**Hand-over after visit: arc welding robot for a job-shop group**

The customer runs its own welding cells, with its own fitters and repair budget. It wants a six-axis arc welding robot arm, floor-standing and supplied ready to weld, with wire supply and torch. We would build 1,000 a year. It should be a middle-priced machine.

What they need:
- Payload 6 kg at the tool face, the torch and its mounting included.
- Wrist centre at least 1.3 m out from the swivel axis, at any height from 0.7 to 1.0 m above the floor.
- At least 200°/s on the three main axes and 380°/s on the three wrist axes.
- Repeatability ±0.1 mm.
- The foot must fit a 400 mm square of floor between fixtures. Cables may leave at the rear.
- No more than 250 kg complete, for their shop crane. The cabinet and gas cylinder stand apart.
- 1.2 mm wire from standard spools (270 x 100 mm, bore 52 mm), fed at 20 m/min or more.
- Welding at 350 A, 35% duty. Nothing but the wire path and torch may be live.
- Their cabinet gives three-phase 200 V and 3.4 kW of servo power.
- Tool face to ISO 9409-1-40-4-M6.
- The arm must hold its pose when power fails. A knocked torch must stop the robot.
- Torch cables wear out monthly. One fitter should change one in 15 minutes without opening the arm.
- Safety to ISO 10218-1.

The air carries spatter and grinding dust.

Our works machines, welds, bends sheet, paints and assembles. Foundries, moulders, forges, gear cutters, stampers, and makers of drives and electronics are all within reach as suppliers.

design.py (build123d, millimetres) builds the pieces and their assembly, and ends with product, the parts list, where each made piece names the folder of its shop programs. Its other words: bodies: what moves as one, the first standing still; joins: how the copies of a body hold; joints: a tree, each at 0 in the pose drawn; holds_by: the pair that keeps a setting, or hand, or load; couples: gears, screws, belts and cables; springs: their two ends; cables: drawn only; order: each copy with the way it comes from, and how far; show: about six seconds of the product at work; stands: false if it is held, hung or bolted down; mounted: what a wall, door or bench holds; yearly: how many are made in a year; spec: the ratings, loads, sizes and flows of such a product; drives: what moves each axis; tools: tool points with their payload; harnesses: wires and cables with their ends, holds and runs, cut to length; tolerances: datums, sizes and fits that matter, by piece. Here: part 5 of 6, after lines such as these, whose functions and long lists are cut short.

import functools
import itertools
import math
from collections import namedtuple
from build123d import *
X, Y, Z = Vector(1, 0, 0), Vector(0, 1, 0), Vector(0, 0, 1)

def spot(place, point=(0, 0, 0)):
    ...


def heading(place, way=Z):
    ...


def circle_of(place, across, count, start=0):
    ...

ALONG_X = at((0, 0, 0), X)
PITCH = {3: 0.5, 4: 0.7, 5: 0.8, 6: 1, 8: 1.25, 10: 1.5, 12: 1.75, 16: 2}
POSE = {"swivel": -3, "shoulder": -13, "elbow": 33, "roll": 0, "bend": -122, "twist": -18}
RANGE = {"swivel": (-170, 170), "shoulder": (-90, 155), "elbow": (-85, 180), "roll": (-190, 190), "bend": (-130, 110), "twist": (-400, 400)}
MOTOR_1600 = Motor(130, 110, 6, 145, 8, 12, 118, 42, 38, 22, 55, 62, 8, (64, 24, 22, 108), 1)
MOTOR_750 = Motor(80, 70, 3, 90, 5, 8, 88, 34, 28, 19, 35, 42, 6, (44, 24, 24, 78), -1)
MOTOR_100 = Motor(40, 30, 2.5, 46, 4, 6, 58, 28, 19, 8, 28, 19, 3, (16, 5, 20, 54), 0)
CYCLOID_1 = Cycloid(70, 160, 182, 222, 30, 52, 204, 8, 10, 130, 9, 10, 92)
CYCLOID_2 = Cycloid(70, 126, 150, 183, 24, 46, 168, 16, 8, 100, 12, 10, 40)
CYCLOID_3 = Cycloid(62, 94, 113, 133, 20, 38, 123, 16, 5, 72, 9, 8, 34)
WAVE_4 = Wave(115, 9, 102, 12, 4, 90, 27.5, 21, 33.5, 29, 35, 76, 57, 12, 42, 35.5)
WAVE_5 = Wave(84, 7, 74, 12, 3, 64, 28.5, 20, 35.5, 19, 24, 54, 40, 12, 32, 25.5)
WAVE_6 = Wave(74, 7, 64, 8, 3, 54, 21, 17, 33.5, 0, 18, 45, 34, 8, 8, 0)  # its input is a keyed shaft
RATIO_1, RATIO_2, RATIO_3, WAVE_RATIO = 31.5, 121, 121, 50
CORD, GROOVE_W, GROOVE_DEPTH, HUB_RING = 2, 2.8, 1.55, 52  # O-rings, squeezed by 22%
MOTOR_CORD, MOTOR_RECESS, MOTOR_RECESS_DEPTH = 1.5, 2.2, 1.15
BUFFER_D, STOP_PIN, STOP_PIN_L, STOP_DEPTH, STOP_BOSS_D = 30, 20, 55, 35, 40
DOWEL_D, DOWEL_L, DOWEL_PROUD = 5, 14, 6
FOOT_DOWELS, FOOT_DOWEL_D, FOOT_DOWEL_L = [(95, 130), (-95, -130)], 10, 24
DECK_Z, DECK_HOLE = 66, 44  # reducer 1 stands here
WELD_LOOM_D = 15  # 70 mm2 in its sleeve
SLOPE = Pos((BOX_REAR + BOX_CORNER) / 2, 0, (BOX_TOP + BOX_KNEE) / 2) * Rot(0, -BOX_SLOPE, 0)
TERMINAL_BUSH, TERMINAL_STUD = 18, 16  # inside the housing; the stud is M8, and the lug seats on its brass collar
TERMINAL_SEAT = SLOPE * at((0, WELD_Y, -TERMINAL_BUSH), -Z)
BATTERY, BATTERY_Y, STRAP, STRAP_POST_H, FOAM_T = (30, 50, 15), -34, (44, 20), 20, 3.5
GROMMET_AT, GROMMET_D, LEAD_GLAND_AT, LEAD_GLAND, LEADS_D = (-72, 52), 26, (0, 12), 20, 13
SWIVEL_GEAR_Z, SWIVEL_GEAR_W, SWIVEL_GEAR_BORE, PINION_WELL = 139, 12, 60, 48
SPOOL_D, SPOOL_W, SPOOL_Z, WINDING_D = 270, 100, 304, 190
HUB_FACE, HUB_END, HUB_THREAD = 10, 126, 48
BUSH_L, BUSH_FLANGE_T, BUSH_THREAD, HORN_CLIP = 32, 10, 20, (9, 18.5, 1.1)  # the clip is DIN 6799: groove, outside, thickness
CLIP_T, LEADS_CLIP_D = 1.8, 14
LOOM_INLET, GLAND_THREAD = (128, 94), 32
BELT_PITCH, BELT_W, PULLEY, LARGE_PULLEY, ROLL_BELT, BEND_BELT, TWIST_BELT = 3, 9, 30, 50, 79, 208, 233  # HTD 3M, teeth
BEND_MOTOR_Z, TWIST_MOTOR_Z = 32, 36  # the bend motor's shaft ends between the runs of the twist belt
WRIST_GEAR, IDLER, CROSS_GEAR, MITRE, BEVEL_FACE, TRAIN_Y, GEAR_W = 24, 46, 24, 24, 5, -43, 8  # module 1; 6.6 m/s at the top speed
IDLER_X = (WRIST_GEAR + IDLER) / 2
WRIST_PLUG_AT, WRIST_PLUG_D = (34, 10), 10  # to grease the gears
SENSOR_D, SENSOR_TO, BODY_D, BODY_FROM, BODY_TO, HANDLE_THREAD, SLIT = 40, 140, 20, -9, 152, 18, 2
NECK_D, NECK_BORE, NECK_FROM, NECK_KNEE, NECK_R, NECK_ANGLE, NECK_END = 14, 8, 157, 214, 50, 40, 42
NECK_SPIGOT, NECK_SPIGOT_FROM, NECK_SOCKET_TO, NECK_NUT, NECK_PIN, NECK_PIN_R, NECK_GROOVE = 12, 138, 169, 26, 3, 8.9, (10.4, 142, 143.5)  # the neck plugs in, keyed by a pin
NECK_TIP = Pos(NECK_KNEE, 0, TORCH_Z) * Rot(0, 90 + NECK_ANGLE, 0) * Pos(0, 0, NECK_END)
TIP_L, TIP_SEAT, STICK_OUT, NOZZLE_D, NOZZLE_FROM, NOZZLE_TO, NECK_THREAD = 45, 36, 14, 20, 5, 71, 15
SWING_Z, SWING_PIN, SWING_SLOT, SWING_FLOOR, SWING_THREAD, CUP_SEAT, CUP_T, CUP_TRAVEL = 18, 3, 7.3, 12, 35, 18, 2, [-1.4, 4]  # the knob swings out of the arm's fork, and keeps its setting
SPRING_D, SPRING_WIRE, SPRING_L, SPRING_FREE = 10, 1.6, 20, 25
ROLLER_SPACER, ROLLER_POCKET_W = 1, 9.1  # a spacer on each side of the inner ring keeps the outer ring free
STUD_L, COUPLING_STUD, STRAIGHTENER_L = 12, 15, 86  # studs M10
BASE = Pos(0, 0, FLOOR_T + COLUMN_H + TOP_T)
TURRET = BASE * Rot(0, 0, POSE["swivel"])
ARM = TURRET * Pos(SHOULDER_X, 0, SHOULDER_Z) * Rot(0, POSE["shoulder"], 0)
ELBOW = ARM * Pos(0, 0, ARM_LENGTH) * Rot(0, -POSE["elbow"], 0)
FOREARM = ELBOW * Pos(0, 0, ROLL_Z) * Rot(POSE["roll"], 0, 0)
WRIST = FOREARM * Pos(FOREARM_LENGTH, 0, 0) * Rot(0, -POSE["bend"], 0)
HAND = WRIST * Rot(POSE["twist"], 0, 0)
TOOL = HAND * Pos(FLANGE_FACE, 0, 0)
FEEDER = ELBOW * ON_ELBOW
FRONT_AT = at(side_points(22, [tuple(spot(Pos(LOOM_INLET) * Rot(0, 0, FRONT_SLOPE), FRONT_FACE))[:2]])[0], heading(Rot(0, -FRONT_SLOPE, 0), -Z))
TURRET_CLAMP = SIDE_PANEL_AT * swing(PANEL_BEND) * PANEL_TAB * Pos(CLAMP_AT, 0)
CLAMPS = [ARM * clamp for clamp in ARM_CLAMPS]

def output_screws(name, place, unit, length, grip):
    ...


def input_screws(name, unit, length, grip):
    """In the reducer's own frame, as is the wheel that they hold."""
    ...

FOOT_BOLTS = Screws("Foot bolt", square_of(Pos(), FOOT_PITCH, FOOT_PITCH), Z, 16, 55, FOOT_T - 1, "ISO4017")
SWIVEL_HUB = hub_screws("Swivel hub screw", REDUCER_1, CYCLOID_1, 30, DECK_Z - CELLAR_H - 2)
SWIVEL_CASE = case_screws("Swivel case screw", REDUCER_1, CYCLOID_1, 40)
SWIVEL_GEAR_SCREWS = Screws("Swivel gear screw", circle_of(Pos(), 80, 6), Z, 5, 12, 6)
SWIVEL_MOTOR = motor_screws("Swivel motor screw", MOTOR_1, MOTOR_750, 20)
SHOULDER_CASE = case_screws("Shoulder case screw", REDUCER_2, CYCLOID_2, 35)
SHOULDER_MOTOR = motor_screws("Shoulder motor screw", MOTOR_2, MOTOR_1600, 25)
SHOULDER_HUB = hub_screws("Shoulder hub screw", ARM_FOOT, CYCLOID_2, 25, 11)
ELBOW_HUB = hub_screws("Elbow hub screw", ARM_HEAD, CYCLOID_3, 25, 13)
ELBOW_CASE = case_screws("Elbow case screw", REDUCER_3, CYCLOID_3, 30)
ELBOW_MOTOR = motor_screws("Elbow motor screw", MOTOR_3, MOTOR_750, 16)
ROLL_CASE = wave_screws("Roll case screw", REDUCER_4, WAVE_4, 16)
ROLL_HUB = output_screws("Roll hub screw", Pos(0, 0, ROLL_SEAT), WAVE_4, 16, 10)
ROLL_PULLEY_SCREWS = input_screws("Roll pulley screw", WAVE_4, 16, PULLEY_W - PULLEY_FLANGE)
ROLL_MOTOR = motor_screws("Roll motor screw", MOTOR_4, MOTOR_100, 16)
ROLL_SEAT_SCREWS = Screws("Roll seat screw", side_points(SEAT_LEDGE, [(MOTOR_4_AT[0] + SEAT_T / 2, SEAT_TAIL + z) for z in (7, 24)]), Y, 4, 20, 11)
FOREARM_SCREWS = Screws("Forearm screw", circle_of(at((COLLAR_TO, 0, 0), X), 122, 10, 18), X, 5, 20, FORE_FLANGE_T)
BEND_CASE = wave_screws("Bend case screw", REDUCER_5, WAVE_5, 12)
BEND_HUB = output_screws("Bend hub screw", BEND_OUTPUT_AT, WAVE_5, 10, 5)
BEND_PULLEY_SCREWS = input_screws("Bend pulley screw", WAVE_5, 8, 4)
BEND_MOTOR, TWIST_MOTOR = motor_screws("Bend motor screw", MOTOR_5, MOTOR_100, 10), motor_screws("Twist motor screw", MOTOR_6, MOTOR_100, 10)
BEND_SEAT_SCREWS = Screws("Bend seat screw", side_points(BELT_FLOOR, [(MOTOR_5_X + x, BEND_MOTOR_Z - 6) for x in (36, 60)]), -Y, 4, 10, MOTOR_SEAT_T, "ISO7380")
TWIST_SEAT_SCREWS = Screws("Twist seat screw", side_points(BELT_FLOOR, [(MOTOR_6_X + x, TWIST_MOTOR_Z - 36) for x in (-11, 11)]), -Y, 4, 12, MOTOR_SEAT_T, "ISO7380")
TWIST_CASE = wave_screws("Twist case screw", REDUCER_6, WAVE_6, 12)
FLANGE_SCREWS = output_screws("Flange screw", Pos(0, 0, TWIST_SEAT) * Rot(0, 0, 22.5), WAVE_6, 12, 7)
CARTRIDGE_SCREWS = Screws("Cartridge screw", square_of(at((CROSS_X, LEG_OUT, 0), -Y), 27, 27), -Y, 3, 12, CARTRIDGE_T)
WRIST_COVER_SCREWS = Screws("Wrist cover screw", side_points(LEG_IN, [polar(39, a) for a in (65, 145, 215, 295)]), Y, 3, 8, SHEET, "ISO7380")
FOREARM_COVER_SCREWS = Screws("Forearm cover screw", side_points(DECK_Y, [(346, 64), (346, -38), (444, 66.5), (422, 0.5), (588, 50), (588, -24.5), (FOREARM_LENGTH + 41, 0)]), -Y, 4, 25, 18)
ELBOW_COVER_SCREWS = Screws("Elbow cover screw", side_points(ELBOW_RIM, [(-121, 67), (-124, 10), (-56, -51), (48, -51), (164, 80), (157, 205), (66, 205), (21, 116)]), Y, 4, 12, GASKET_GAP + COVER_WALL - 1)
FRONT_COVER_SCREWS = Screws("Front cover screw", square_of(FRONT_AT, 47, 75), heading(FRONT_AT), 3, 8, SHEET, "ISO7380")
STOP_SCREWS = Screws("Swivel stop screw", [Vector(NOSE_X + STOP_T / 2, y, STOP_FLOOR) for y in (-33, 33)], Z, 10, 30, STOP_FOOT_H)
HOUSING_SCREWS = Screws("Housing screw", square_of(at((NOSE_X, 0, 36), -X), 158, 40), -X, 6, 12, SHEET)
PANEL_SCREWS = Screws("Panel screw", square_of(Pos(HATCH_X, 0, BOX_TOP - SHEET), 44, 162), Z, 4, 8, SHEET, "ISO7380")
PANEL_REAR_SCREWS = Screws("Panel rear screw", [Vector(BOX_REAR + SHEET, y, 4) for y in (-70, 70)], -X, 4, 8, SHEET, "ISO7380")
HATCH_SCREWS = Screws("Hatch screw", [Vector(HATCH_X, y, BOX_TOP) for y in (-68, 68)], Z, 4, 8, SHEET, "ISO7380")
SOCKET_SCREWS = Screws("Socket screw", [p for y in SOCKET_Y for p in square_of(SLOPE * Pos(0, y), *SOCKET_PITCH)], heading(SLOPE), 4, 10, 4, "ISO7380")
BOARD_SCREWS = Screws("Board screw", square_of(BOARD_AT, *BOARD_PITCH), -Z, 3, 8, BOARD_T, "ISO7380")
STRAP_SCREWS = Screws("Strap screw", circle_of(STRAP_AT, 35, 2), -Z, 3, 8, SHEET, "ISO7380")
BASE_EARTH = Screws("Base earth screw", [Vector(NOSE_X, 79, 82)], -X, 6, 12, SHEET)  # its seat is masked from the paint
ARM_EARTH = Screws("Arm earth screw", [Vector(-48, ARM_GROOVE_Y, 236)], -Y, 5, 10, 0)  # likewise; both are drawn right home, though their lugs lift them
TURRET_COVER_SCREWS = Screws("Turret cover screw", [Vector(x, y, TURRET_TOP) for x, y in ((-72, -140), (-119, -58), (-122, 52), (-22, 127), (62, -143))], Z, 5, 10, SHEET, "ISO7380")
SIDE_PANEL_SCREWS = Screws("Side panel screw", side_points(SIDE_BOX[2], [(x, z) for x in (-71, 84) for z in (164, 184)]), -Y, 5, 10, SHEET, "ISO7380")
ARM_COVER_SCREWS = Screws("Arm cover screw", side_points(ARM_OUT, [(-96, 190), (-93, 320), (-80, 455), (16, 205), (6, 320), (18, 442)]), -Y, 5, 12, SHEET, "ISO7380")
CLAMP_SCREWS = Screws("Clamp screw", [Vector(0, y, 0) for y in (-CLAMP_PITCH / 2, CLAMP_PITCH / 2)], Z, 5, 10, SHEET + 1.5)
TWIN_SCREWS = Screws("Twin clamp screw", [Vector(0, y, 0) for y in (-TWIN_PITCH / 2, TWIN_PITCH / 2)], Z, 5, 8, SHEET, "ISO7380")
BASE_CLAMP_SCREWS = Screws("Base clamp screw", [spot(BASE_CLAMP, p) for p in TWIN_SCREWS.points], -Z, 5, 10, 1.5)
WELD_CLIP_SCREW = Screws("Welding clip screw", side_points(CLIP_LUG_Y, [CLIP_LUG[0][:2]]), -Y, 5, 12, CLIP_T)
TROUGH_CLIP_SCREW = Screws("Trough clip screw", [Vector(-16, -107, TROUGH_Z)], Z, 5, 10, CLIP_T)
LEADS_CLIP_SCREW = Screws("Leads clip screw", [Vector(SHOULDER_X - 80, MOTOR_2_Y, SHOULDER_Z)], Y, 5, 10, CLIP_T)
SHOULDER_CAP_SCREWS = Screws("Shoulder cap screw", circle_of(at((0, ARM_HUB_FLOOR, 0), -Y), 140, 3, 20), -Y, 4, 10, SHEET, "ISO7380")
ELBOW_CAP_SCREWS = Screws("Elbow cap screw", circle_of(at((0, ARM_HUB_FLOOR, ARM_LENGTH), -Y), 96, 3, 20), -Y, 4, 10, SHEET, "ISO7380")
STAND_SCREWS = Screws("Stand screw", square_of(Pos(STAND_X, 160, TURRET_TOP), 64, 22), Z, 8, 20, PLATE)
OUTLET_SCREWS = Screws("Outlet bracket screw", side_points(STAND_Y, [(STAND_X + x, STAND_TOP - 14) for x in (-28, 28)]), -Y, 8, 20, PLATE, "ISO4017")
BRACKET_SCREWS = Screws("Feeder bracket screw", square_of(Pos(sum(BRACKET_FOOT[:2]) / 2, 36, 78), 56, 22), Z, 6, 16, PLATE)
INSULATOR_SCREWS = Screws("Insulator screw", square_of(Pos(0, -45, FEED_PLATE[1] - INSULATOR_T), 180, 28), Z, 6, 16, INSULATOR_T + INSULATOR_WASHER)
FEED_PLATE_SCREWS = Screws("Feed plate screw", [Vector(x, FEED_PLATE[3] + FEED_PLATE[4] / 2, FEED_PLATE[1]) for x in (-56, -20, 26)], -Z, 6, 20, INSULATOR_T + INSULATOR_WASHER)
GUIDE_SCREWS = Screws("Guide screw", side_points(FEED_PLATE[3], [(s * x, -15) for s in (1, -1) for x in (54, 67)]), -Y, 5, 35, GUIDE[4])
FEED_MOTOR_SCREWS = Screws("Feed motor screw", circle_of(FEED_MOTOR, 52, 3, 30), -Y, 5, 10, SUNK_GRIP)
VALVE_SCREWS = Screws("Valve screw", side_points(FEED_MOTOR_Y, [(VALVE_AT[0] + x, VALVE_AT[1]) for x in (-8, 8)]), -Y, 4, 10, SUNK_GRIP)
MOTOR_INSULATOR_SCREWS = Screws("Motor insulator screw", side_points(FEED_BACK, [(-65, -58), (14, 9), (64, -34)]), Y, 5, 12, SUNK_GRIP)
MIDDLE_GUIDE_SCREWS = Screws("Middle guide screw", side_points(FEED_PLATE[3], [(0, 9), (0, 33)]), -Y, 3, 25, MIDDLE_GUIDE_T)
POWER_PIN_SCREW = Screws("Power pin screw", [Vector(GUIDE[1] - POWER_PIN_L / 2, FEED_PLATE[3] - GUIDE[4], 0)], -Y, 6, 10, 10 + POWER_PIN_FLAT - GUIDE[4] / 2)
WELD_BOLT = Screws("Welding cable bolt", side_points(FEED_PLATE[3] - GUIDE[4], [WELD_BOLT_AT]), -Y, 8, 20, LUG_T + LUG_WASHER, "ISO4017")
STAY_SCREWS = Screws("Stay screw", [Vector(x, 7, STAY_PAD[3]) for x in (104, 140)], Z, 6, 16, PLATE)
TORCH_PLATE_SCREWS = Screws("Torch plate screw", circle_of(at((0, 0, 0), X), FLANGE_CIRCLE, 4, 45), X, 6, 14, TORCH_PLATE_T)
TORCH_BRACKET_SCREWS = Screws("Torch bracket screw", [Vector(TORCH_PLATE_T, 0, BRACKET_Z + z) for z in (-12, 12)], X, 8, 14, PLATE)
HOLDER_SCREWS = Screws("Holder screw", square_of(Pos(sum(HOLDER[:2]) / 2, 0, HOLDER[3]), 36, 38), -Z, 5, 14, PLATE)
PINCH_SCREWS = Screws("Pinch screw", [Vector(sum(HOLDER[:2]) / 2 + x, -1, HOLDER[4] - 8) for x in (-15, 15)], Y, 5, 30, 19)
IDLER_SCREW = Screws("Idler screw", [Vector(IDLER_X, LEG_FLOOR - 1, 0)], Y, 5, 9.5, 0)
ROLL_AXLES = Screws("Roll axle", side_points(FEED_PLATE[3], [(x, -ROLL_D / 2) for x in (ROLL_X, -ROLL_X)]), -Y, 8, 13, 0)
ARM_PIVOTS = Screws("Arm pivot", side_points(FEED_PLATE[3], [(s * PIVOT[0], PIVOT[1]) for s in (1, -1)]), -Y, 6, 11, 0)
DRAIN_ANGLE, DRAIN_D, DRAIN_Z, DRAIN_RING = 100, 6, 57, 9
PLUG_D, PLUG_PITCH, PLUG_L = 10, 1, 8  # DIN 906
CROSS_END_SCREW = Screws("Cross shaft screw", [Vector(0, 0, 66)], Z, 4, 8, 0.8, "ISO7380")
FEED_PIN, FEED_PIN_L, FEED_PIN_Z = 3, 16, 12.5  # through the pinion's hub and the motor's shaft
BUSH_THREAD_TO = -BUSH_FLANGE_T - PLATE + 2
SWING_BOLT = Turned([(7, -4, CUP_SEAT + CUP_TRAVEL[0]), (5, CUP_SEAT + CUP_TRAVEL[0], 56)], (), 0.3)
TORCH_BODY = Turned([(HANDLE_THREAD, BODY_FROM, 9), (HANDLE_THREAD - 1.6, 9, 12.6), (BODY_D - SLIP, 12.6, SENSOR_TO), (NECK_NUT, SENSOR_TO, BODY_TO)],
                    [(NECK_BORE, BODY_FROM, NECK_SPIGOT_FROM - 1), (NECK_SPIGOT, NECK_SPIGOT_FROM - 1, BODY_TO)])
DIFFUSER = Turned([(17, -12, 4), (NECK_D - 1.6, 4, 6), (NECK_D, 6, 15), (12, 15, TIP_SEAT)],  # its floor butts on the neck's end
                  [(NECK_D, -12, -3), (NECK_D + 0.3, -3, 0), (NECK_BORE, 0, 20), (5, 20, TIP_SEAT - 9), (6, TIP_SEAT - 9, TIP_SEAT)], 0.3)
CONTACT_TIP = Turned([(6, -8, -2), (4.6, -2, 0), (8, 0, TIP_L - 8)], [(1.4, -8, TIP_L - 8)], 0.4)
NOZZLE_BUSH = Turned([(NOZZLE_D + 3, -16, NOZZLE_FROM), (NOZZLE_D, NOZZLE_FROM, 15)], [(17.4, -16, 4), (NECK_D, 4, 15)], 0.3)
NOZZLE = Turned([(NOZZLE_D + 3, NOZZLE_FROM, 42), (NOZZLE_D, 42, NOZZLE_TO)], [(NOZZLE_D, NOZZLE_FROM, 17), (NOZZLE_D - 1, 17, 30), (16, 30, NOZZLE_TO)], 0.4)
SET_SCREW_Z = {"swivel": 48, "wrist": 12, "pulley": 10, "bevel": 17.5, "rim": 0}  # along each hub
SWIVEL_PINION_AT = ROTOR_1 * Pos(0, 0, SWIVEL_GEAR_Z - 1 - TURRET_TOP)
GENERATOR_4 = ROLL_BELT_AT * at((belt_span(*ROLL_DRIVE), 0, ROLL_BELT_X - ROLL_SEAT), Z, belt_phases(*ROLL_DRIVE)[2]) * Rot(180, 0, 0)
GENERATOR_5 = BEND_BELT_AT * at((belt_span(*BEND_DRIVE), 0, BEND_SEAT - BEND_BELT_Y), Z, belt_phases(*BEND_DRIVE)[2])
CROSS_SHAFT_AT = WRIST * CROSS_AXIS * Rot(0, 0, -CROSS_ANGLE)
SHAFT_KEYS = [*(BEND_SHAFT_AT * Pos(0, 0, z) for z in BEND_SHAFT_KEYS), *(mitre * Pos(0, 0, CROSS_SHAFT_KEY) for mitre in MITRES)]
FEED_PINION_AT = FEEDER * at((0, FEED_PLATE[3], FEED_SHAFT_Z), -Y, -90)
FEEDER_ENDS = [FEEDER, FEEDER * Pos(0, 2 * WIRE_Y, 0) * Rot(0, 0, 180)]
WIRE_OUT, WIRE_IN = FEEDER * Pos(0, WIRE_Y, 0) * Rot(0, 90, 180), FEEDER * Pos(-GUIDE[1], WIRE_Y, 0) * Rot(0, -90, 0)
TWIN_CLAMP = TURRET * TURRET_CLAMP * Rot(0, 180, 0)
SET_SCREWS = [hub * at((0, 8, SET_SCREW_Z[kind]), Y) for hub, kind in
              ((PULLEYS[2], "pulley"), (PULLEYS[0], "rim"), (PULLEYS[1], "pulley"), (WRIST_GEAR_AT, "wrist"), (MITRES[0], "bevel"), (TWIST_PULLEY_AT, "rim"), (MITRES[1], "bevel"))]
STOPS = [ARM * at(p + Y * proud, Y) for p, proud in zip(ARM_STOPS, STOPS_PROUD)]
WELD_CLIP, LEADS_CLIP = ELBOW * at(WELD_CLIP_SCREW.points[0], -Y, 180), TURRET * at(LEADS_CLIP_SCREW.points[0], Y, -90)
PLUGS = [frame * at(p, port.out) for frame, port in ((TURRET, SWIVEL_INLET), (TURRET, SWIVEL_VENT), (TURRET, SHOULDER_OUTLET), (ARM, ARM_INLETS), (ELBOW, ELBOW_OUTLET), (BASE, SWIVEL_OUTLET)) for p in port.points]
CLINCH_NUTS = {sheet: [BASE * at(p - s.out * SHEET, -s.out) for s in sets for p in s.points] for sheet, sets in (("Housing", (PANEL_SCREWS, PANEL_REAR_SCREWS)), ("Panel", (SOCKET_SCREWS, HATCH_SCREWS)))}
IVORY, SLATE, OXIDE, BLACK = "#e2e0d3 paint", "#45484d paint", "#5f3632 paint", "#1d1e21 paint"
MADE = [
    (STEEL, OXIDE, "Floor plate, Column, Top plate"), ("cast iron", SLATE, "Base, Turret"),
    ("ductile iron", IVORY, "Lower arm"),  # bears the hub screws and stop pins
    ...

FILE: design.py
SCREWS_ON = {
    "base": [FOOT_BOLTS, HOUSING_SCREWS, PANEL_SCREWS, PANEL_REAR_SCREWS, SOCKET_SCREWS, HATCH_SCREWS, BOARD_SCREWS, STRAP_SCREWS, BASE_EARTH, SWIVEL_HUB, BASE_CLAMP_SCREWS, STOP_SCREWS],
    "turret": [SWIVEL_CASE, SWIVEL_MOTOR, SHOULDER_CASE, SHOULDER_MOTOR, TURRET_COVER_SCREWS, SIDE_PANEL_SCREWS, TWIN_SCREWS, STAND_SCREWS, OUTLET_SCREWS, LEADS_CLIP_SCREW, TROUGH_CLIP_SCREW],
    "lower arm": [SHOULDER_HUB, ELBOW_HUB, SHOULDER_CAP_SCREWS, ELBOW_CAP_SCREWS, ARM_COVER_SCREWS, CLAMP_SCREWS, ARM_EARTH],
    "elbow housing": [ELBOW_CASE, ELBOW_MOTOR, ELBOW_COVER_SCREWS, ROLL_MOTOR, ROLL_SEAT_SCREWS, ROLL_CASE, BRACKET_SCREWS, INSULATOR_SCREWS, FEED_PLATE_SCREWS, WELD_BOLT,
                      FEED_MOTOR_SCREWS, GUIDE_SCREWS, VALVE_SCREWS, STAY_SCREWS, FRONT_COVER_SCREWS, WELD_CLIP_SCREW, MOTOR_INSULATOR_SCREWS, MIDDLE_GUIDE_SCREWS, POWER_PIN_SCREW],
    "forearm": [ROLL_HUB, FOREARM_SCREWS, BEND_MOTOR, BEND_SEAT_SCREWS, TWIST_MOTOR, TWIST_SEAT_SCREWS, FOREARM_COVER_SCREWS, BEND_CASE],
    "wrist": [BEND_HUB, CARTRIDGE_SCREWS, WRIST_COVER_SCREWS, TWIST_CASE],
    "torch": [FLANGE_SCREWS, TORCH_PLATE_SCREWS, TORCH_BRACKET_SCREWS, HOLDER_SCREWS, PINCH_SCREWS],
    "swivel input": [SWIVEL_GEAR_SCREWS], "roll input": [ROLL_PULLEY_SCREWS], "bend input": [BEND_PULLEY_SCREWS], "cross shaft": [CROSS_END_SCREW]}
PAINTED_SCREWS = (SHOULDER_CAP_SCREWS, ELBOW_CAP_SCREWS, ARM_COVER_SCREWS, FOREARM_SCREWS, CARTRIDGE_SCREWS, FRONT_COVER_SCREWS)
CONTACT_SCREWS = (BASE_EARTH, ARM_EARTH, WELD_BOLT, POWER_PIN_SCREW)  # the earth lugs take toothed washers, which are left out
GRADES, LOCKED = {"ISO4762": "12.9", "ISO7380": "10.9", "ISO4017": "8.8"}, " with thread lock"


def copies(names):
    """'Base, Buffer-2, Anchor*4' stands for Base-1, Buffer-2 and Anchor-1 to Anchor-4."""
    found = []
    for name in names.split(", "):
        piece, _, count = name.partition("*")
        found += [name] if name.rpartition("-")[2].isdigit() else [f"{piece}-{k + 1}" for k in range(int(count or 1))]
    return found


def all_of(screws):
    return f"{screws.name}*{len(screws.points)}"


def thread(size, start, end, male=False, pitch=None):
    return {"male": male, "d": size, "pitch": pitch or PITCH[size], "from": list(Vector(start)), "to": list(Vector(end))}


def axial(size, z0, z1, male=True, pitch=None):
    return [thread(size, (0, 0, z0), (0, 0, z1), male, pitch)]


def holes(points, size, reach):
    return [thread(size, p, Vector(p) + reach) for p in points]


def bought(name, finish, grams, material="steel", **more):
    return {"bought": name, "finish": finish, "grams": grams, "material": material, **more}


def motor_pieces(watts, motor, torque, brake, grams):
    name = f"AC servo motor {watts} W, 200 V, {torque} N m, 3000 rpm rated, 6000 rpm top, with shaft seal, 24 V spring brake {brake} N m and absolute encoder"
    parts = (("frame", BLACK, 0.22, "aluminium"), ("stator", "copper", 0.34, "steel"), ("rotor", "steel", 0.2, "steel"), ("brake", BLACK, 0.19, "steel"), ("encoder", "#33353a plastic", 0.05, "PBT-GF30"))
    pieces = {f"Motor {watts} {part}": bought(name, finish, round(grams * share), material) for part, finish, share, material in parts}
    if motor is not MOTOR_100:
        pieces[f"Motor {watts} rotor"]["threads"] = axial(5, -motor.shaft_l, 14 - motor.shaft_l, False)
    return pieces


def cycloid_pieces(joint, unit, name, grams, third, **more):
    return {f"{joint} reducer case": bought(name, "blackened steel", grams[0]), f"{joint} {third}": bought(name, "steel", grams[2], **more),
            f"{joint} reducer carrier": bought(name, "steel", grams[1], threads=holes(circle_of(Pos(), unit.out_circle, unit.out_count), unit.out_screw, Z * 2 * unit.out_screw)),
            f"{joint} O-ring": bought(f"O-ring {unit.body - 4} x 2, NBR", "black rubber", 2, "rubber NBR")}


def wave_pieces(joint, unit, size, torque, grams, drag):
    """Lip seals on the input would take most of a 100 W motor's torque, so only the output has one."""
    name = f"strain wave reducer, {'hollow' if unit.bore else 'keyed shaft'} unit {size}, {WAVE_RATIO} to 1, {torque} N m, with crossed roller bearing and gap-sealed input, starting torque {drag} N cm"
    threads = {"threads": holes(input_screws("", unit, 0, 0).points, 3, Z * 5.4)} if unit.bore else {}
    return {f"{joint} reducer housing": bought(name, "grey steel", round(0.68 * grams)),
            f"{joint} reducer output": bought(name, "steel", round(0.22 * grams), threads=holes(output_screws("", Pos(), unit, 0, 0).points, unit.screw, Z * -2.2 * unit.screw)),
            f"{joint} wave generator": bought(name, "steel", round(0.1 * grams), **threads)}


def hub_thread(kind, hub):
    return [thread(4, (0, 4, SET_SCREW_Z[kind]), (0, hub / 2, SET_SCREW_Z[kind]))]


TORCH_CABLE, SPOOL_HUB = "MIG torch cable 350 A with liner, plug, and handle with brass nut", "spool hub 52 mm with friction brake and nut"
FEED_DRIVE, CONDUIT = "worm gear motor 42 V 95 W, 2.5 N m at 350 rpm, suppressed, with encoder", "polymer-lined wire conduit with quick couplings and swivelling inlet horn"
CONNECTOR = "heavy-duty connector 10 B, bulkhead housing with two end levers and hood, 42 contacts, 250 V 10 A"
TORCH_MOUNT = "insulated torch mount with locating flange, sprung breakaway and switch, 24 V"

PIECES = {
    **{name: {"folder": name.lower().replace(" ", "_"), "material": material, "finish": finish} for material, finish, names in MADE for name in names.split(", ")},
    **{s.name: {"bought": f"{s.kind} M{s.size}x{s.length} {GRADES[s.kind]}{LOCKED * (s not in CONTACT_SCREWS)}", "finish": IVORY if s in PAINTED_SCREWS else "zinc steel"}
       for screws in SCREWS_ON.values() for s in screws},
    **motor_pieces(1600, MOTOR_1600, 5.1, 13.7, 8400), **motor_pieces(750, MOTOR_750, 2.4, 3.8, 3100), **motor_pieces(100, MOTOR_100, 0.32, 0.38, 680),
    **cycloid_pieces("Swivel", CYCLOID_1, f"cycloidal reducer, hollow, size 50, {RATIO_1} to 1, 490 N m, with angular contact bearings", (4250, 8150, 2250), "reducer input",
                     threads=holes([p + Z * (SWIVEL_GEAR_Z - DECK_Z) for p in SWIVEL_GEAR_SCREWS.points], 5, Z * -10)),
    **cycloid_pieces("Shoulder", CYCLOID_2, f"cycloidal reducer, size 60, {RATIO_2} to 1, 600 N m, with angular contact bearings", (3300, 6400, 390), "input gear"),
    **cycloid_pieces("Elbow", CYCLOID_3, f"cycloidal reducer, size 25, {RATIO_3} to 1, 245 N m, with angular contact bearings", (1450, 3100, 180), "input gear"),
    **wave_pieces("Roll", WAVE_4, 25, 39, 2100, 15), **wave_pieces("Bend", WAVE_5, 17, 16, 1000, 6), **wave_pieces("Twist", WAVE_6, 14, 5.4, 560, 4),
    "Anchor": bought("bonded anchor stud M16", "zinc steel", 60, threads=axial(16, 24, 0)),  # the 125 mm in the concrete are left out
    "Anchor washer": {"bought": "ISO7089 M16"}, "Anchor nut": {"bought": "ISO4032 M16"},
    "Insulator washer": {"bought": "ISO7089 M6"}, "Foot washer": {"bought": "ISO7089 M16"}, "Foot nut": {"bought": "ISO4032 M16"}, "Spindle nut": {"bought": "ISO4032 M16" + LOCKED},
    "Set screw": {"bought": "ISO4026 M4x4" + LOCKED}, "Key set screw": {"bought": "ISO4026 M5x5" + LOCKED}, "Input gear screw": {"bought": "ISO4762 M5x40 12.9" + LOCKED},
    "Cross shaft washer": {"bought": "ISO7089 M4"}, "Outlet bracket nut": {"bought": "ISO4032 M8"}, "Housing clinch nut": {"bought": "CLINCH M4"}, "Panel clinch nut": {"bought": "CLINCH M4"},
    "Flange pin": {"bought": "ISO2338 6x14"}, "Roller pin": {"bought": "ISO2338 8x24"}, "Standoff": {"bought": "STANDOFF M3x8"}, "Strap standoff": {"bought": "STANDOFF M3x20"},
    **{f"{name} {part}": {"bought": f"BEARING {size}"} for name, size in (("Bearing 688", 688), ("Bearing 696", 696), ("Pressure roller", 608)) for part in ("inner", "outer")},
    **{f"Pinion bearing {part}": bought("deep groove ball bearing 6907, 35 x 55 x 10", "steel", grams) for part, grams in (("inner", 30), ("outer", 44))},
    "Stop pin": {"bought": f"ISO2338 {STOP_PIN}x{STOP_PIN_L}", "finish": "black steel"}, "Dowel": {"bought": f"ISO2338 {DOWEL_D}x{DOWEL_L}"}, "Foot dowel": {"bought": f"ISO2338 {FOOT_DOWEL_D}x{FOOT_DOWEL_L}"},
    "Stop pad": bought("self-adhesive urethane pad 18 x 14 x 4, 90 Shore A", "black rubber", 1, "TPU"), "Shaft key": bought("parallel key DIN 6885 A 3 x 3 x 10", "steel", 0.7),
    "Welding clip": bought(f"P-clip {WELD_LOOM_D}, rubber-lined", "zinc steel", 7), "Leads clip": bought(f"P-clip {LEADS_CLIP_D}, rubber-lined", "zinc steel", 9),
    "Buffer": bought("urethane sleeve 20 x 30 x 18, 90 Shore A", "black rubber", 8, "TPU"), "Chafing bush": bought("flanged polymer bush 40 x 44 x 14", "white plastic", 7, "acetal (POM)"),
    "Grease plug": bought("taper plug DIN 906 M10 x 1 with sealant", "zinc steel", 4, threads=axial(PLUG_D, 0, -PLUG_L, pitch=PLUG_PITCH)),
    "Hub O-ring": bought(f"O-ring {HUB_RING - CORD} x {CORD}, NBR", "black rubber", 1, "rubber NBR"), "Drain O-ring": {"bought": f"ORING {DRAIN_RING}x{MOTOR_CORD}"},
    **{f"Motor {watts} O-ring": bought(f"O-ring {motor.pilot} x {MOTOR_CORD}, NBR", "black rubber", 1, "rubber NBR") for watts, motor in ((750, MOTOR_750), (1600, MOTOR_1600))},
    "Shaft seal": bought("rotary shaft seal 50 x 72 x 8, NBR", "black rubber", 25, "rubber NBR"),
    "Socket": bought(CONNECTOR, "#b9bbb8 paint", 190, "aluminium"), "Plug hood": bought(CONNECTOR, "#85888a paint", 260, "aluminium"),
    "Welding terminal": bought("insulated feed-through terminal M8, 350 A", "black plastic", 70, "bakelite",
                               threads=axial(20, 0, -TERMINAL_BUSH, pitch=1.5) + axial(8, 10, 26) + axial(8, -TERMINAL_BUSH, -TERMINAL_BUSH - TERMINAL_STUD)),
    "Terminal nut": {"bought": "ISO4032 M8"},
    "Panel nut": bought("panel nut M20 x 1.5", "brass", 8, "brass", threads=axial(20, 0, 5, False, 1.5)),
    "Terminal boot": bought("welding cable lug with captive nut M8 in an insulating hood", "black rubber", 90, "PVC", threads=axial(8, 10, 28, False)),
    "Gas union": bought("bulkhead push-in union from hose 8 to hose 6", "nickel", 22, "brass", threads=axial(12, 0, -18, pitch=1)),
    "Gas union nut": bought("panel nut M12 x 1", "nickel", 5, "brass", threads=axial(12, 0, 5, False, 1)),
    "Battery pack": bought("encoder backup pack, two lithium thionyl chloride cells 3.6 V, with fuse", "#5a3f8f plastic", 38, "PVC"),
    "Battery pad": bought(f"self-adhesive EPDM foam, {FOAM_T} thick", "black foam", 1, "foam"),
    "Turret grommet": bought("blind rubber grommet 26", "black rubber", 3, "rubber"), "Elbow grommet": bought("rubber grommet 16 x 11", "black rubber", 2, "rubber"),
    "Loom gland": bought("conduit gland M32 x 1.5", "black plastic", 16, "PA6", threads=axial(GLAND_THREAD, 0, -10, pitch=1.5)),
    "Lead gland": bought("cable gland M20 x 1.5", "black plastic", 9, "PA6", threads=axial(LEAD_GLAND, 0, -9, pitch=1.5)),
    "Base clamp": bought(f"twin saddle clamp 22 and {WELD_LOOM_D}", "zinc steel", 28), "Twin clamp": bought(f"twin saddle clamp 18 and {WELD_LOOM_D} with nuts M5", "zinc steel", 32, threads=holes(TWIN_SCREWS.points, 5, Z * 6)),
    "Shoulder loom clamp": bought("saddle clamp 18 with nuts M5", "zinc steel", 20, threads=holes(CLAMP_SCREWS.points, 5, Z * 6)),
    "Elbow loom clamp": bought("saddle clamp 27 with nuts M5", "zinc steel", 26, threads=holes(CLAMP_SCREWS.points, 5, Z * 6)), "Welding loom clamp": bought(f"saddle clamp {WELD_LOOM_D}", "zinc steel", 16),
    "Spool spindle": bought(SPOOL_HUB, "black steel", 520, threads=axial(16, 0, -24)), "Spool hub": bought(SPOOL_HUB, "black plastic", 200, "PA6", threads=axial(HUB_THREAD, HUB_END, HUB_FACE + SPOOL_W - 1, pitch=2)),
    "Spool nut": bought(SPOOL_HUB, "black plastic", 45, "PA6", threads=axial(HUB_THREAD, HUB_FACE + SPOOL_W, HUB_END, False, 2)),
    "Wire spool": bought("spool of welding wire 1.2 mm, 270 across, part used", "white plastic", 5000, "PS", prop=True),
    "Throat plug": bought("hole plug 40", "#e2e0d3 plastic", 6, "TPE"), "Wrist plug": bought(f"hole plug {WRIST_PLUG_D}", "#e2e0d3 plastic", 1, "TPE"),
    "End cap": bought("sealing end cap 16 x 4, NBR", "black rubber", 2, "rubber NBR"),
    "Motor pulley": bought(f"timing pulley HTD 3M, {PULLEY} teeth, 9 mm belt, bore 8 with keyway", "aluminium", 24, "aluminium", threads=hub_thread("pulley", 20)),
    **{name: bought(f"timing pulley HTD 3M, {PULLEY} teeth, 9 mm belt, {form}, bore 8 with keyway", "aluminium", 18, "aluminium", threads=hub_thread("rim", 26))
       for name, form in (("Bend motor pulley", "no hub"), ("Twist pulley", "no hub, one flange"))},
    **{name: bought(f"timing pulley HTD 3M, {LARGE_PULLEY} teeth, 9 mm belt, one flange, bored to order for unit {size}", "aluminium", 36, "aluminium") for name, size in (("Roll pulley", 25), ("Bend pulley", 17))},
    **{name: bought(f"timing belt HTD 3M, 3 mm pitch, 9 wide, {BELT_PITCH * teeth} long", "black rubber", round(teeth / 15), "rubber", flexible=True)
       for name, teeth in (("Roll belt", ROLL_BELT), ("Bend belt", BEND_BELT), ("Twist belt", TWIST_BELT))},
    "Idler spacer": bought("spacer sleeve 6.1 x 8 x 3", "steel", 0.5), "Wrist gear spacer": bought("spacer sleeve 8.1 x 10 x 6", "steel", 1.3), "Cross shaft spacer": bought("spacer sleeve 8.1 x 10 x 9", "steel", 2),
    "Idler screw": bought("shoulder screw ISO 7379 6 x 16, M5" + LOCKED, "black steel", 7, threads=axial(5, 0, -IDLER_SCREW.length)), "Shim": bought("shim washer DIN 988 8 x 14, chosen to suit", "steel", 0.4),
    **{name: bought(f"mitre gear, module 1, {MITRE} teeth, hardened and lapped, bore 8 with keyway, {side}", "blackened steel", 26, threads=hub_thread("bevel", 20))
       for name, side in (("Bevel pinion", "driving"), ("Bevel gear", "driven"))},
    "Collision sensor": bought(TORCH_MOUNT, BLACK, 240, "aluminium"), "Sensor sleeve": bought(TORCH_MOUNT, BLACK, 180, "aluminium"),
    "Torch handle": bought(TORCH_CABLE, "#9c2634 plastic", 110, "PA6-GF30", threads=axial(HANDLE_THREAD, 12, BODY_FROM - 1, False, 1)), "Handle boot": bought(TORCH_CABLE, "black rubber", 15, "rubber"),
    "Torch connector": bought(TORCH_CABLE, "#b52a40 plastic", 190, "PA6-GF30"), "Cable sleeve": bought(TORCH_CABLE, "black rubber", 300, "rubber"),
    "Power pin": bought(TORCH_CABLE, "brass", 150, "brass"), "Lug washer": bought("conical spring washer DIN 6796 for M8", "zinc steel", 3),
    "Torch key": bought("parallel key DIN 6885 A 6 x 6 x 20", "steel", 5), "Neck pin": {"bought": "ISO2338 3x8"}, "Neck O-ring": {"bought": "ORING 10x1"},
    "Neck nut": bought("union nut M26 x 1.5 in an insulating jacket", "black plastic", 32, "brass", threads=axial(NECK_NUT, 142, NECK_FROM - 2, False, 1.5)),
    "Neck sleeve": bought("glass braid sleeving 14 x 1, coated with silicone", "black rubber", 5, "silicone"),
    "Nozzle bush": bought("MIG nozzle insulator 350 A, mica laminate between brass threads", "nickel", 30, "brass", threads=axial(*NOZZLE_BUSH.inside[1], False, 1) + axial(*NOZZLE_BUSH.outside[1], True, 1)),
    "Stay band": bought("worm drive hose clip, 14 wide", "stainless steel", 22, "stainless steel 304"),
    "Feed motor": bought(FEED_DRIVE, BLACK, 1750, threads=holes(circle_of(Pos(), 52, 3, 30), 5, Z * 8)), "Feed motor shaft": bought(FEED_DRIVE, "steel", 90),
    "Roller spacer": bought(f"spacer ring 8.1 x 12 x {ROLLER_SPACER}", "steel", 0.5), "Roll bush": bought("sintered bronze bush 10 x 14 x 16", "bronze", 8, "sintered bronze"),
    "Roll axle": bought("shoulder screw ISO 7379 10 x 20, M8" + LOCKED, "black steel", 26, threads=axial(8, 0, -ROLL_AXLES.length)),
    "Arm pivot": bought("shoulder screw ISO 7379 8 x 25, M6" + LOCKED, "black steel", 17, threads=axial(6, 0, -ARM_PIVOTS.length)),
    "Pressure knob": bought("knurled thumb nut M5", "black plastic", 7, "PA6", threads=axial(5, SPRING_L, SPRING_L + 16, False)), "Swing pin": {"bought": "ISO2338 3x24"},
    "Feed pinion pin": bought(f"slotted spring pin ISO 8752 {FEED_PIN} x {FEED_PIN_L}", "black steel", 0.6, "spring steel"), "Wave washer": {"bought": "DIN137 M8"},
    "Gas valve": bought("solenoid gas valve 24 V 4 W for hose 6", "black plastic", 120, "brass", threads=holes([(-8, 0, 0), (8, 0, 0)], 4, Z * 7)),
    "Wire straightener": bought("wire straightener with five rollers", "zinc steel", 310, threads=axial(10, 0, -STUD_L) + axial(10, STRAIGHTENER_L, STRAIGHTENER_L - COUPLING_STUD - 1, False)),
    "Conduit coupling": bought(CONDUIT, "brass", 85, "brass", threads=axial(10, 0, -COUPLING_STUD)), "Conduit sleeve": bought(CONDUIT, "black rubber", 18, "rubber"),
    "Conduit horn": bought(CONDUIT, "zinc steel", 140, threads=axial(10, 0, COUPLING_STUD + 1, False)), "Horn clip": {"bought": f"DIN6799 {HORN_CLIP[0]}"},
}
for name, threads in (("Torch neck", [thread(NECK_D, spot(NECK_TIP), spot(NECK_TIP, Z * -NECK_THREAD), True, 1)]), ("Swing bolt", axial(5, SWING_THREAD, SWING_BOLT.outside[1][2])),
                      ("Torch body", axial(*TORCH_BODY.outside[-1], True, 1.5) + axial(*TORCH_BODY.outside[0], True, 1)), ("Contact tip", axial(*CONTACT_TIP.outside[0])),
                      ("Diffuser", axial(*DIFFUSER.inside[0], False, 1) + axial(*DIFFUSER.inside[-1], False) + axial(*DIFFUSER.outside[2], True, 1)),
                      ("Nozzle", axial(*NOZZLE.inside[0], False, 1)), ("Outlet bush", axial(BUSH_THREAD, -BUSH_L, BUSH_THREAD_TO, True, 1.5))):
    PIECES[name]["threads"] = threads


def motor_case(watts, number):
    return ", ".join(f"Motor {watts} {part}-{number}" for part in ("frame", "stator", "brake", "encoder"))


BODIES = {
    "base": "Floor plate, Base",
    "turret": f"Turret, Swivel reducer case, Swivel O-ring, Shaft seal, Grease plug*3, {motor_case(750, 1)}, Motor 750 O-ring-1, Shoulder reducer case, Shoulder O-ring, {motor_case(1600, 1)}, "
              "Motor 1600 O-ring, Turret cover, Turret grommet, Lead gland, Panel nut-2, Leads clip, Welding clip-2, Pinion bearing outer, Side panel, Twin clamp, Spool stand, Outlet bracket, Outlet bracket nut*2, "
              "Outlet bush, Panel nut-3, Spool spindle, Spindle nut",
    "outlet": "Conduit horn, Horn clip, Conduit coupling-2",
    "lower arm": "Lower arm, Shoulder reducer carrier, Elbow reducer carrier, Stop pin*2, Buffer*2, Hub O-ring-2, Hub O-ring-3, Grease plug-4, Grease plug-5, "
                 "Shoulder cap, Elbow cap, Arm cover, Shoulder loom clamp, Elbow loom clamp, Welding loom clamp*2, Clamp screw-3, Clamp screw-4",
    "elbow housing": f"Elbow housing, Elbow reducer case, Elbow O-ring, Grease plug-6, {motor_case(750, 2)}, Motor 750 O-ring-2, Elbow cover, Elbow gasket, Front cover, Welding clip, Loom gland, Elbow grommet, {motor_case(100, 1)}, "
                     "Roll motor seat, Roll belt, Roll reducer housing, Feeder bracket, Insulator, Insulator washer*7, Feed plate, Motor insulator, Feed motor, Roll axle*2, Power block, Wire guide, Middle guide, Arm pivot*2, "
                     "Wave washer*4, Swing pin*2, Lug washer, Gas valve, Wire straightener, Conduit coupling-1, Conduit sleeve, Power pin, Torch connector, Cable sleeve, Stay foot, Cable stay, Stay band",
    "forearm": f"Forearm, Roll reducer output, Collar, Dowel-1, Liner, Throat plug, {motor_case(100, 2)}, {motor_case(100, 3)}, Bend motor seat, Twist motor seat, Bend belt, Twist belt, Forearm cover, Bend reducer housing",
    "wrist": "Wrist body, Bend reducer output, Bearing 688 outer-1, Bearing 688 outer-3, Bearing 688 outer-4, Bearing 696 inner*2, Idler spacer*2, Idler screw, Cartridge, End cap-1, Wrist cover, Wrist plug, Twist reducer housing",
    "torch": "Tool flange, End cap-2, Twist reducer output, Flange pin, Torch plate, Torch spigot, Dowel-2, Dowel-3, Torch bracket, Torch holder, Dowel-4, Dowel-5, Dowel-6, Collision sensor",
    "breakaway": "Sensor sleeve, Torch body, Torch key, Neck pin, Neck plug, Neck O-ring, Torch neck, Neck sleeve, Neck nut, Diffuser, Contact tip, Nozzle bush, Nozzle, Torch handle, Handle boot",
    "swivel input": "Swivel reducer input, Swivel gear", "swivel rotor": "Motor 750 rotor-1, Swivel pinion, Pinion bearing inner, Key set screw",
    "shoulder rotor": "Motor 1600 rotor, Shoulder input gear, Input gear screw-1", "elbow rotor": "Motor 750 rotor-2, Elbow input gear, Input gear screw-2",
    "roll input": "Roll wave generator, Roll pulley", "roll rotor": "Motor 100 rotor-1, Motor pulley-1, Set screw-1",
    "bend input": "Bend wave generator, Bend pulley, Bearing 688 outer-2", "bend rotor": "Motor 100 rotor-2, Bend motor pulley, Set screw-2",
    "twist input": "Twist wave generator, Shaft key-4, Shim-2, Bevel gear, Set screw-7",
    "cross shaft": "Cross shaft, Cross shaft spacer, Shaft key-3, Shim-1, Bevel pinion, Set screw-5, Cross shaft washer, Bearing 688 inner-3, Bearing 688 inner-4",
    "idler": "Idler, Bearing 696 outer*2", "bend shaft": "Bend shaft, Shaft key*2, Wrist gear spacer, Wrist gear, Set screw-4, Twist pulley, Set screw-6, Bearing 688 inner-1, Bearing 688 inner-2",
    "twist rotor": "Motor 100 rotor-3, Motor pulley-2, Set screw-3",
    "feed shaft": "Feed motor shaft, Pinion hub, Feed pinion, Feed pinion pin", "front roll": "Feed roll-1, Roll bush-1", "rear roll": "Feed roll-2, Roll bush-2", "spool": "Spool hub, Wire spool, Spool nut",
    "front arm": "Pressure arm-1, Roller pin-1, Pressure roller inner-1, Roller spacer*2", "front roller": "Pressure roller outer-1",
    "rear arm": "Pressure arm-2, Roller pin-2, Pressure roller inner-2, Roller spacer-3, Roller spacer-4", "rear roller": "Pressure roller outer-2",
    "front knob": "Swing bolt-1, Pressure knob-1, Pressure spring-1", "front cup": "Spring cup-1", "rear knob": "Swing bolt-2, Pressure knob-2, Pressure spring-2", "rear cup": "Spring cup-2",
}
SIDES, ARM_SWING, KNOB_SWING, CUP_LIFT = ("front", "rear"), [-2.2, 96], 54, 1  # an arm goes from the bare roll to the middle guide; the cup rides over its nose


def hinge(name, on, place, way=Z, moves=None, **more):
    travel = {"range": [end - POSE[name] for end in RANGE[name]]} if name in RANGE else {}
    return {"name": name, "type": "hinge", "on": on, "moves": moves or name, "at": list(spot(place)), "axis": list(heading(place, way)), **travel, **more}


def geared(follows, drive, ratio, between, **more):
    return {"follows": follows, "drive": drive, "ratio": ratio, "between": copies(between), **more}


def put(names, frame=None, way=Z, travel=60):
    step = {"put": [names] if names[0] == "@" else copies(names)}
    return step if frame is None else {**step, "from": list(heading(frame, way)), "travel": travel}


def drive(screws, frame, names=None):
    return put(names or all_of(screws), frame, screws.out, screws.length + 12)


def one_by_one(screws, frame):
    return [drive(screws, frame, name) for name in copies(all_of(screws))]


def led_in(names, frame, *moves):
    return {**put(names), "path": [list(heading(frame, move)) for move in moves]}


def group(name, *steps):
    return {"group": name, "steps": list(steps)}


def whole_motor(watts, number):
    return put(f"{motor_case(watts, number)}, Motor {watts} rotor-{number}")


def stretched_on(name):
    return {"put": copies(name), "in_place": "opened"}  # an O-ring is endless, and is stretched over its seat


def slipped_on(name):
    return {"put": copies(name), "in_place": "wound"}  # a belt is endless: it is hung on the motor's pulley and slid over the driven pulley's open side


def bearing_688(number):
    return f"Bearing 688 inner-{number}, Bearing 688 outer-{number}"


def set_screw(number):
    return put(f"Set screw-{number}", SET_SCREWS[number - 1], Z, 14)


def key_in(number):
    return put(f"Shaft key-{number}", SHAFT_KEYS[number - 1], X, 4)


def stop_pin(number):
    return [put(f"{name}-{number}", STOPS[number - 1], Z, 45) for name in ("Stop pin", "Buffer")]


def plugged(*numbers):
    return [put(f"Grease plug-{number}", PLUGS[number - 1], Z, 20) for number in numbers]


def clinched(sheet, numbers):
    return put(", ".join(f"{sheet} clinch nut-{number}" for number in numbers), CLINCH_NUTS[sheet][numbers[0] - 1], Z, 10)


def clamp_steps(k, joint):
    return [put(f"{joint} loom clamp", CLAMPS[k], X, 80), put(f"Welding loom clamp-{k + 1}", CLAMPS[k], Z, 30), drive(CLAMP_SCREWS, CLAMPS[k], f"Clamp screw-{2 * k + 1}, Clamp screw-{2 * k + 2}")]


def feeder_end_steps(n, guide):
    end = FEEDER_ENDS[n - 1]
    return [group(f"roll {n}", put(f"Feed roll-{n}"), put(f"Roll bush-{n}", FEEDER, -Y)), put(f"@roll {n}", FEEDER, -Y), put(f"Roll axle-{n}", FEEDER, -Y),
            group(f"guide {n}", put(guide), put(f"Swing bolt-{n}", end), put(f"Swing pin-{n}", end, -Y)),
            put(f"@guide {n}", FEEDER, -Y), drive(GUIDE_SCREWS, FEEDER, f"Guide screw-{2 * n - 1}, Guide screw-{2 * n}"),
            group(f"pressure arm {n}", put(f"Pressure arm-{n}"), put(f"Pressure roller inner-{n}, Pressure roller outer-{n}", end, -Z),
                  put(f"Roller spacer-{2 * n - 1}, Roller spacer-{2 * n}", end, -Z), put(f"Roller pin-{n}", end, Y)),
            put(f"Wave washer-{2 * n - 1}", FEEDER, -Y), put(f"@pressure arm {n}", FEEDER), put(f"Wave washer-{2 * n}", FEEDER, -Y), put(f"Arm pivot-{n}", FEEDER, -Y),
            *(put(f"{name}-{n}", end) for name in ("Spring cup", "Pressure spring", "Pressure knob"))]


ORDER = [
    put("Floor plate"), put("Column", BASE), put("Top plate", BASE), put("Foot dowel*2", BASE), put("Anchor*4", BASE), put("Anchor washer*4", BASE), put("Anchor nut*4", BASE),
    group("swivel reducer", put("Swivel reducer case, Swivel reducer carrier, Swivel reducer input"), stretched_on("Swivel O-ring"), put("Swivel gear", BASE), drive(SWIVEL_GEAR_SCREWS, BASE)),
    group("turret", put("Turret"), put("Shaft seal", BASE, -Z), *plugged(1, 2, 3), put("@swivel reducer", BASE, -Z, 100), drive(SWIVEL_CASE, TURRET)),
    group("cable tube", put("Cable tube"), stretched_on("Hub O-ring-1")),
    group("swivel stop", put("Swivel stop"), put("Stop pad-1", BASE, -Y, 10), put("Stop pad-2", BASE, Y, 10)),
    group("base", put("Base"), *plugged(7), put("Drain O-ring", BASE), put("@cable tube", BASE, Z, 120), put("@swivel stop", BASE), drive(STOP_SCREWS, BASE),
          put("@turret", BASE, Z, 160), drive(SWIVEL_HUB, BASE), put("Chafing bush-1", BASE, -Z), put("Chafing bush-2", BASE)),
    put("@base", BASE), *one_by_one(FOOT_BOLTS, BASE), put("Foot washer*4", BASE, -Z), put("Foot nut*4", BASE, -Z),
    group("housing", put("Connector housing"), clinched("Housing", range(1, 5)), clinched("Housing", (5, 6))),
    put("@housing", BASE, -X), *(led_in(name, BASE, X * -90, Z * 120) for name in copies(all_of(HOUSING_SCREWS))),
    group("swivel pinion", put("Swivel pinion"), put("Pinion bearing inner, Pinion bearing outer", BASE)),
    group("swivel motor", whole_motor(750, 1), stretched_on("Motor 750 O-ring-1"), put("@swivel pinion", BASE, -Z), put("Key set screw", SWIVEL_PINION_AT, X, 15)),
    put("@swivel motor", BASE, Z, 100), *one_by_one(SWIVEL_MOTOR, TURRET),
    group("shoulder reducer", put("Shoulder reducer case, Shoulder reducer carrier"), stretched_on("Shoulder O-ring")), put("@shoulder reducer", TURRET, -Y, 100), drive(SHOULDER_CASE, TURRET),
    group("shoulder motor", whole_motor(1600, 1), stretched_on("Motor 1600 O-ring"), put("Shoulder input gear", TURRET, -Y), put("Input gear screw-1", TURRET, -Y)),
    put("@shoulder motor", TURRET, Y, 120), *one_by_one(SHOULDER_MOTOR, TURRET),
    group("lower arm", put("Lower arm"), *stop_pin(1), *stop_pin(2), *plugged(4, 5), put("Hub O-ring-2, Hub O-ring-3", ARM, Y)), put("@lower arm", ARM, -Y), drive(SHOULDER_HUB, ARM),
    group("elbow reducer", put("Elbow reducer case, Elbow reducer carrier"), stretched_on("Elbow O-ring")),
    group("elbow motor", whole_motor(750, 2), stretched_on("Motor 750 O-ring-2"), put("Elbow input gear", ELBOW, -Y), put("Input gear screw-2", ELBOW, -Y)),
    group("roll motor", whole_motor(100, 1), put("Roll motor seat", ELBOW, X), *one_by_one(ROLL_MOTOR, ELBOW), put("Motor pulley-1", ELBOW, X), set_screw(1)),
    group("roll reducer", put("Roll reducer housing, Roll reducer output, Roll wave generator"), put("Roll pulley", ELBOW, -X), drive(ROLL_PULLEY_SCREWS, GENERATOR_4)),
    group("elbow", put("Elbow housing"), *plugged(6), put("@elbow reducer", ELBOW, -Y, 100), drive(ELBOW_CASE, ELBOW), put("@elbow motor", ELBOW, Y, 180),
          *(led_in(name, ELBOW, Y * 98, Vector(p.X, 0, p.Z)) for name, p in zip(copies(all_of(ELBOW_MOTOR)), ELBOW_MOTOR.points)),
          put("@roll reducer", ELBOW, X), drive(ROLL_CASE, ELBOW), put("@roll motor", ELBOW, Y, 80), slipped_on("Roll belt"), drive(ROLL_SEAT_SCREWS, ELBOW),
          put("Collar", ELBOW, X), drive(ROLL_HUB, FOREARM * ALONG_X), put("Dowel-1", FOREARM, X), put("Liner", ELBOW, X, 110), put("Loom gland", ELBOW, -Y), put("Elbow grommet", ELBOW, -X)),
    put("@elbow", ELBOW, Y), drive(ELBOW_HUB, ARM), put("Forearm", FOREARM, X), *one_by_one(FOREARM_SCREWS, FOREARM), put("Throat plug", FOREARM, X, 20),
    put("Bend reducer housing, Bend reducer output, Bend wave generator", FOREARM, Y), drive(BEND_CASE, FOREARM),
    group("cartridge", put("Cartridge"), put(bearing_688(3), WRIST, Y), put("Cross shaft", WRIST, Y), put("Cross shaft spacer", WRIST, -Y), put(bearing_688(4), WRIST, -Y), put("Cross shaft washer", WRIST, -Y),
          drive(CROSS_END_SCREW, CROSS_SHAFT_AT), put("End cap-1", WRIST, -Y), put("Shim-1", WRIST, Y), key_in(3), put("Bevel pinion", WRIST, Y), set_screw(5)),
    group("wrist body", put("Wrist body"), put(bearing_688(1), WRIST, -Y), put("@cartridge", WRIST, -Y, 70), drive(CARTRIDGE_SCREWS, WRIST)), put("@wrist body", WRIST, Y), drive(BEND_HUB, WRIST),
    group("idler", put("Idler"), put("Bearing 696 inner-1, Bearing 696 outer-1", WRIST, -Y), put("Idler spacer-2", WRIST, Y), put("Bearing 696 inner-2, Bearing 696 outer-2", WRIST, Y)),
    put("Idler spacer", WRIST, Y), led_in("@idler", WRIST, Y * 1, X * -IDLER_X, Y * 60), put("Idler screw", WRIST, Y),
    put("Bend shaft", WRIST, -Y, 110), put("Wrist gear spacer", WRIST, Y), led_in("Shaft key-1", SHAFT_KEYS[0], X * 3, Z * -40), put("Wrist gear", WRIST, Y), set_screw(4),
    put("Wrist cover", WRIST, Y), drive(WRIST_COVER_SCREWS, WRIST), put("Wrist plug", WRIST, Y, 15),
    group("twist reducer", put("Twist reducer housing, Twist reducer output, Twist wave generator"), put("Shim-2", WRIST, -X), key_in(4), put("Bevel gear", WRIST, -X), set_screw(7)),
    put("@twist reducer", WRIST, X), drive(TWIST_CASE, WRIST), put("Tool flange", HAND, X), drive(FLANGE_SCREWS, HAND * ALONG_X), put("End cap-2", HAND, X),
    group("bend motor", whole_motor(100, 2), put("Bend motor seat", FOREARM, -Y), *one_by_one(BEND_MOTOR, FOREARM), put("Bend motor pulley", FOREARM, -Y), set_screw(2)),
    group("twist motor", whole_motor(100, 3), put("Twist motor seat", FOREARM, -Y), *one_by_one(TWIST_MOTOR, FOREARM), put("Motor pulley-2", FOREARM, -Y), set_screw(3)),
    led_in("@bend motor", FOREARM, Y * -10, Z * (TWIST_MOTOR_Z - BEND_MOTOR_Z), Y * -120), drive(BEND_SEAT_SCREWS, FOREARM), put("@twist motor", FOREARM, -Y, 130), drive(TWIST_SEAT_SCREWS, FOREARM),
    group("bend pulley", put("Bend pulley"), put(bearing_688(2), FOREARM, Y)), put("@bend pulley", FOREARM, -Y), drive(BEND_PULLEY_SCREWS, GENERATOR_5), slipped_on("Bend belt"),
    key_in(2), put("Twist pulley", FOREARM, -Y), set_screw(6), slipped_on("Twist belt"),
    put("Feeder bracket", ELBOW), drive(BRACKET_SCREWS, ELBOW),
    group("feed motor", put("Motor insulator"), put("Feed motor, Feed motor shaft", FEEDER, Y), drive(FEED_MOTOR_SCREWS, FEEDER), put("Gas valve", FEEDER, Y), drive(VALVE_SCREWS, FEEDER)),
    group("feed pinion", put("Pinion hub"), put("Feed pinion", FEEDER, Y)),
    group("feeder", put("Feed plate"), put("@feed motor", FEEDER, Y), drive(MOTOR_INSULATOR_SCREWS, FEEDER), put("@feed pinion", FEEDER, -Y), put("Feed pinion pin", FEED_PINION_AT, Y, 25),
          put("Insulator", FEEDER, -Z), put("Insulator washer*3", FEEDER, -Z), drive(FEED_PLATE_SCREWS, FEEDER),
          put("Middle guide", FEEDER, -Y), drive(MIDDLE_GUIDE_SCREWS, FEEDER), *feeder_end_steps(1, "Power block"), *feeder_end_steps(2, "Wire guide"), put("Lug washer", FEEDER, -Y), drive(WELD_BOLT, FEEDER)),

    put("@feeder", FEEDER), put(", ".join(copies("Insulator washer*7")[3:]), FEEDER, Z, 20), drive(INSULATOR_SCREWS, FEEDER), put("Wire straightener", WIRE_IN),
    led_in("Base clamp", BASE, X * -110, Z * 140), put(all_of(BASE_CLAMP_SCREWS), BASE, -Z, 70), led_in("Base earth screw", BASE, X * -90, Z * 120), drive(ARM_EARTH, ARM),
    group("panel", put("Connector panel"), clinched("Panel", range(1, 9)), clinched("Panel", (9, 10)), put("Socket*2", BASE * SLOPE), drive(SOCKET_SCREWS, BASE),
          put("Welding terminal", BASE * SLOPE), put("Panel nut-1", BASE * SLOPE, -Z), put("Gas union", BASE * SLOPE), put("Gas union nut", BASE * SLOPE, -Z),
          put("Lug washer-2", BASE * TERMINAL_SEAT, Z, 20), put("Terminal nut", BASE * TERMINAL_SEAT, Z, 20)),
    put("@panel", BASE * SLOPE), drive(PANEL_SCREWS, BASE), drive(PANEL_REAR_SCREWS, BASE),
    group("strap", put("Battery strap"), put("Battery pad", BASE)),
    group("hatch", put("Battery hatch"), put("Standoff*4, Strap standoff*2", BASE), put("Battery board", BASE, -Z), drive(BOARD_SCREWS, BASE),
          put("Battery pack", BASE, -Z), put("@strap", BASE, -Z), drive(STRAP_SCREWS, BASE)),
    put("@hatch", BASE), drive(HATCH_SCREWS, BASE),
    put("Welding clip-2", TURRET), put("Trough clip screw", TURRET, Z, 70),
    put("Side panel", TURRET, -Y), drive(SIDE_PANEL_SCREWS, TURRET), put("Twin clamp", TWIN_CLAMP, Z, 3), drive(TWIN_SCREWS, TURRET * TURRET_CLAMP),
    put("Shoulder cap", ARM, -Y), drive(SHOULDER_CAP_SCREWS, ARM), put("Elbow cap", ARM, -Y), drive(ELBOW_CAP_SCREWS, ARM),
    put("Arm cover", ARM, -Y), drive(ARM_COVER_SCREWS, ARM), *clamp_steps(0, "Shoulder"), *clamp_steps(1, "Elbow"),
    group("turret cover", put("Turret cover"), put("Lead gland", TURRET), put("Panel nut-2", TURRET, -Z), put("Turret grommet", TURRET)),
    led_in("@turret cover", TURRET, Z * 10, X * -260), drive(TURRET_COVER_SCREWS, TURRET),
    put("Front cover", ELBOW * FRONT_AT, Z, 20), drive(FRONT_COVER_SCREWS, ELBOW), put("Welding clip", WELD_CLIP, Z, 20), drive(WELD_CLIP_SCREW, ELBOW),
    led_in("Leads clip", TURRET, Y * 3, Z * 200), drive(LEADS_CLIP_SCREW, TURRET),
    put("Elbow gasket", ELBOW, Y, 90), put("Elbow cover", ELBOW, Y, 90), drive(ELBOW_COVER_SCREWS, ELBOW), put("Forearm cover", FOREARM, -Y), drive(FOREARM_COVER_SCREWS, FOREARM),
    group("torch plate", put("Torch plate"), put("Torch spigot", TOOL, -X), put("Flange pin, Dowel-2, Dowel-3", TOOL, X)), put("@torch plate", TOOL, X), drive(TORCH_PLATE_SCREWS, TOOL),
    group("holder", put("Torch holder"), put("Dowel-4, Dowel-5", TOOL, -Z), put("Dowel-6", TOOL, X), put("Torch bracket", TOOL, -Z), drive(HOLDER_SCREWS, TOOL)),
    put("@holder", TOOL, X), drive(TORCH_BRACKET_SCREWS, TOOL),
    group("neck tube", put("Torch neck"), put("Neck plug", TOOL, -X, 40)),
    group("neck", put("@neck tube"), *({"put": [name], "along": "Torch neck-1"} for name in copies("Neck nut, Neck sleeve")), stretched_on("Neck O-ring")),
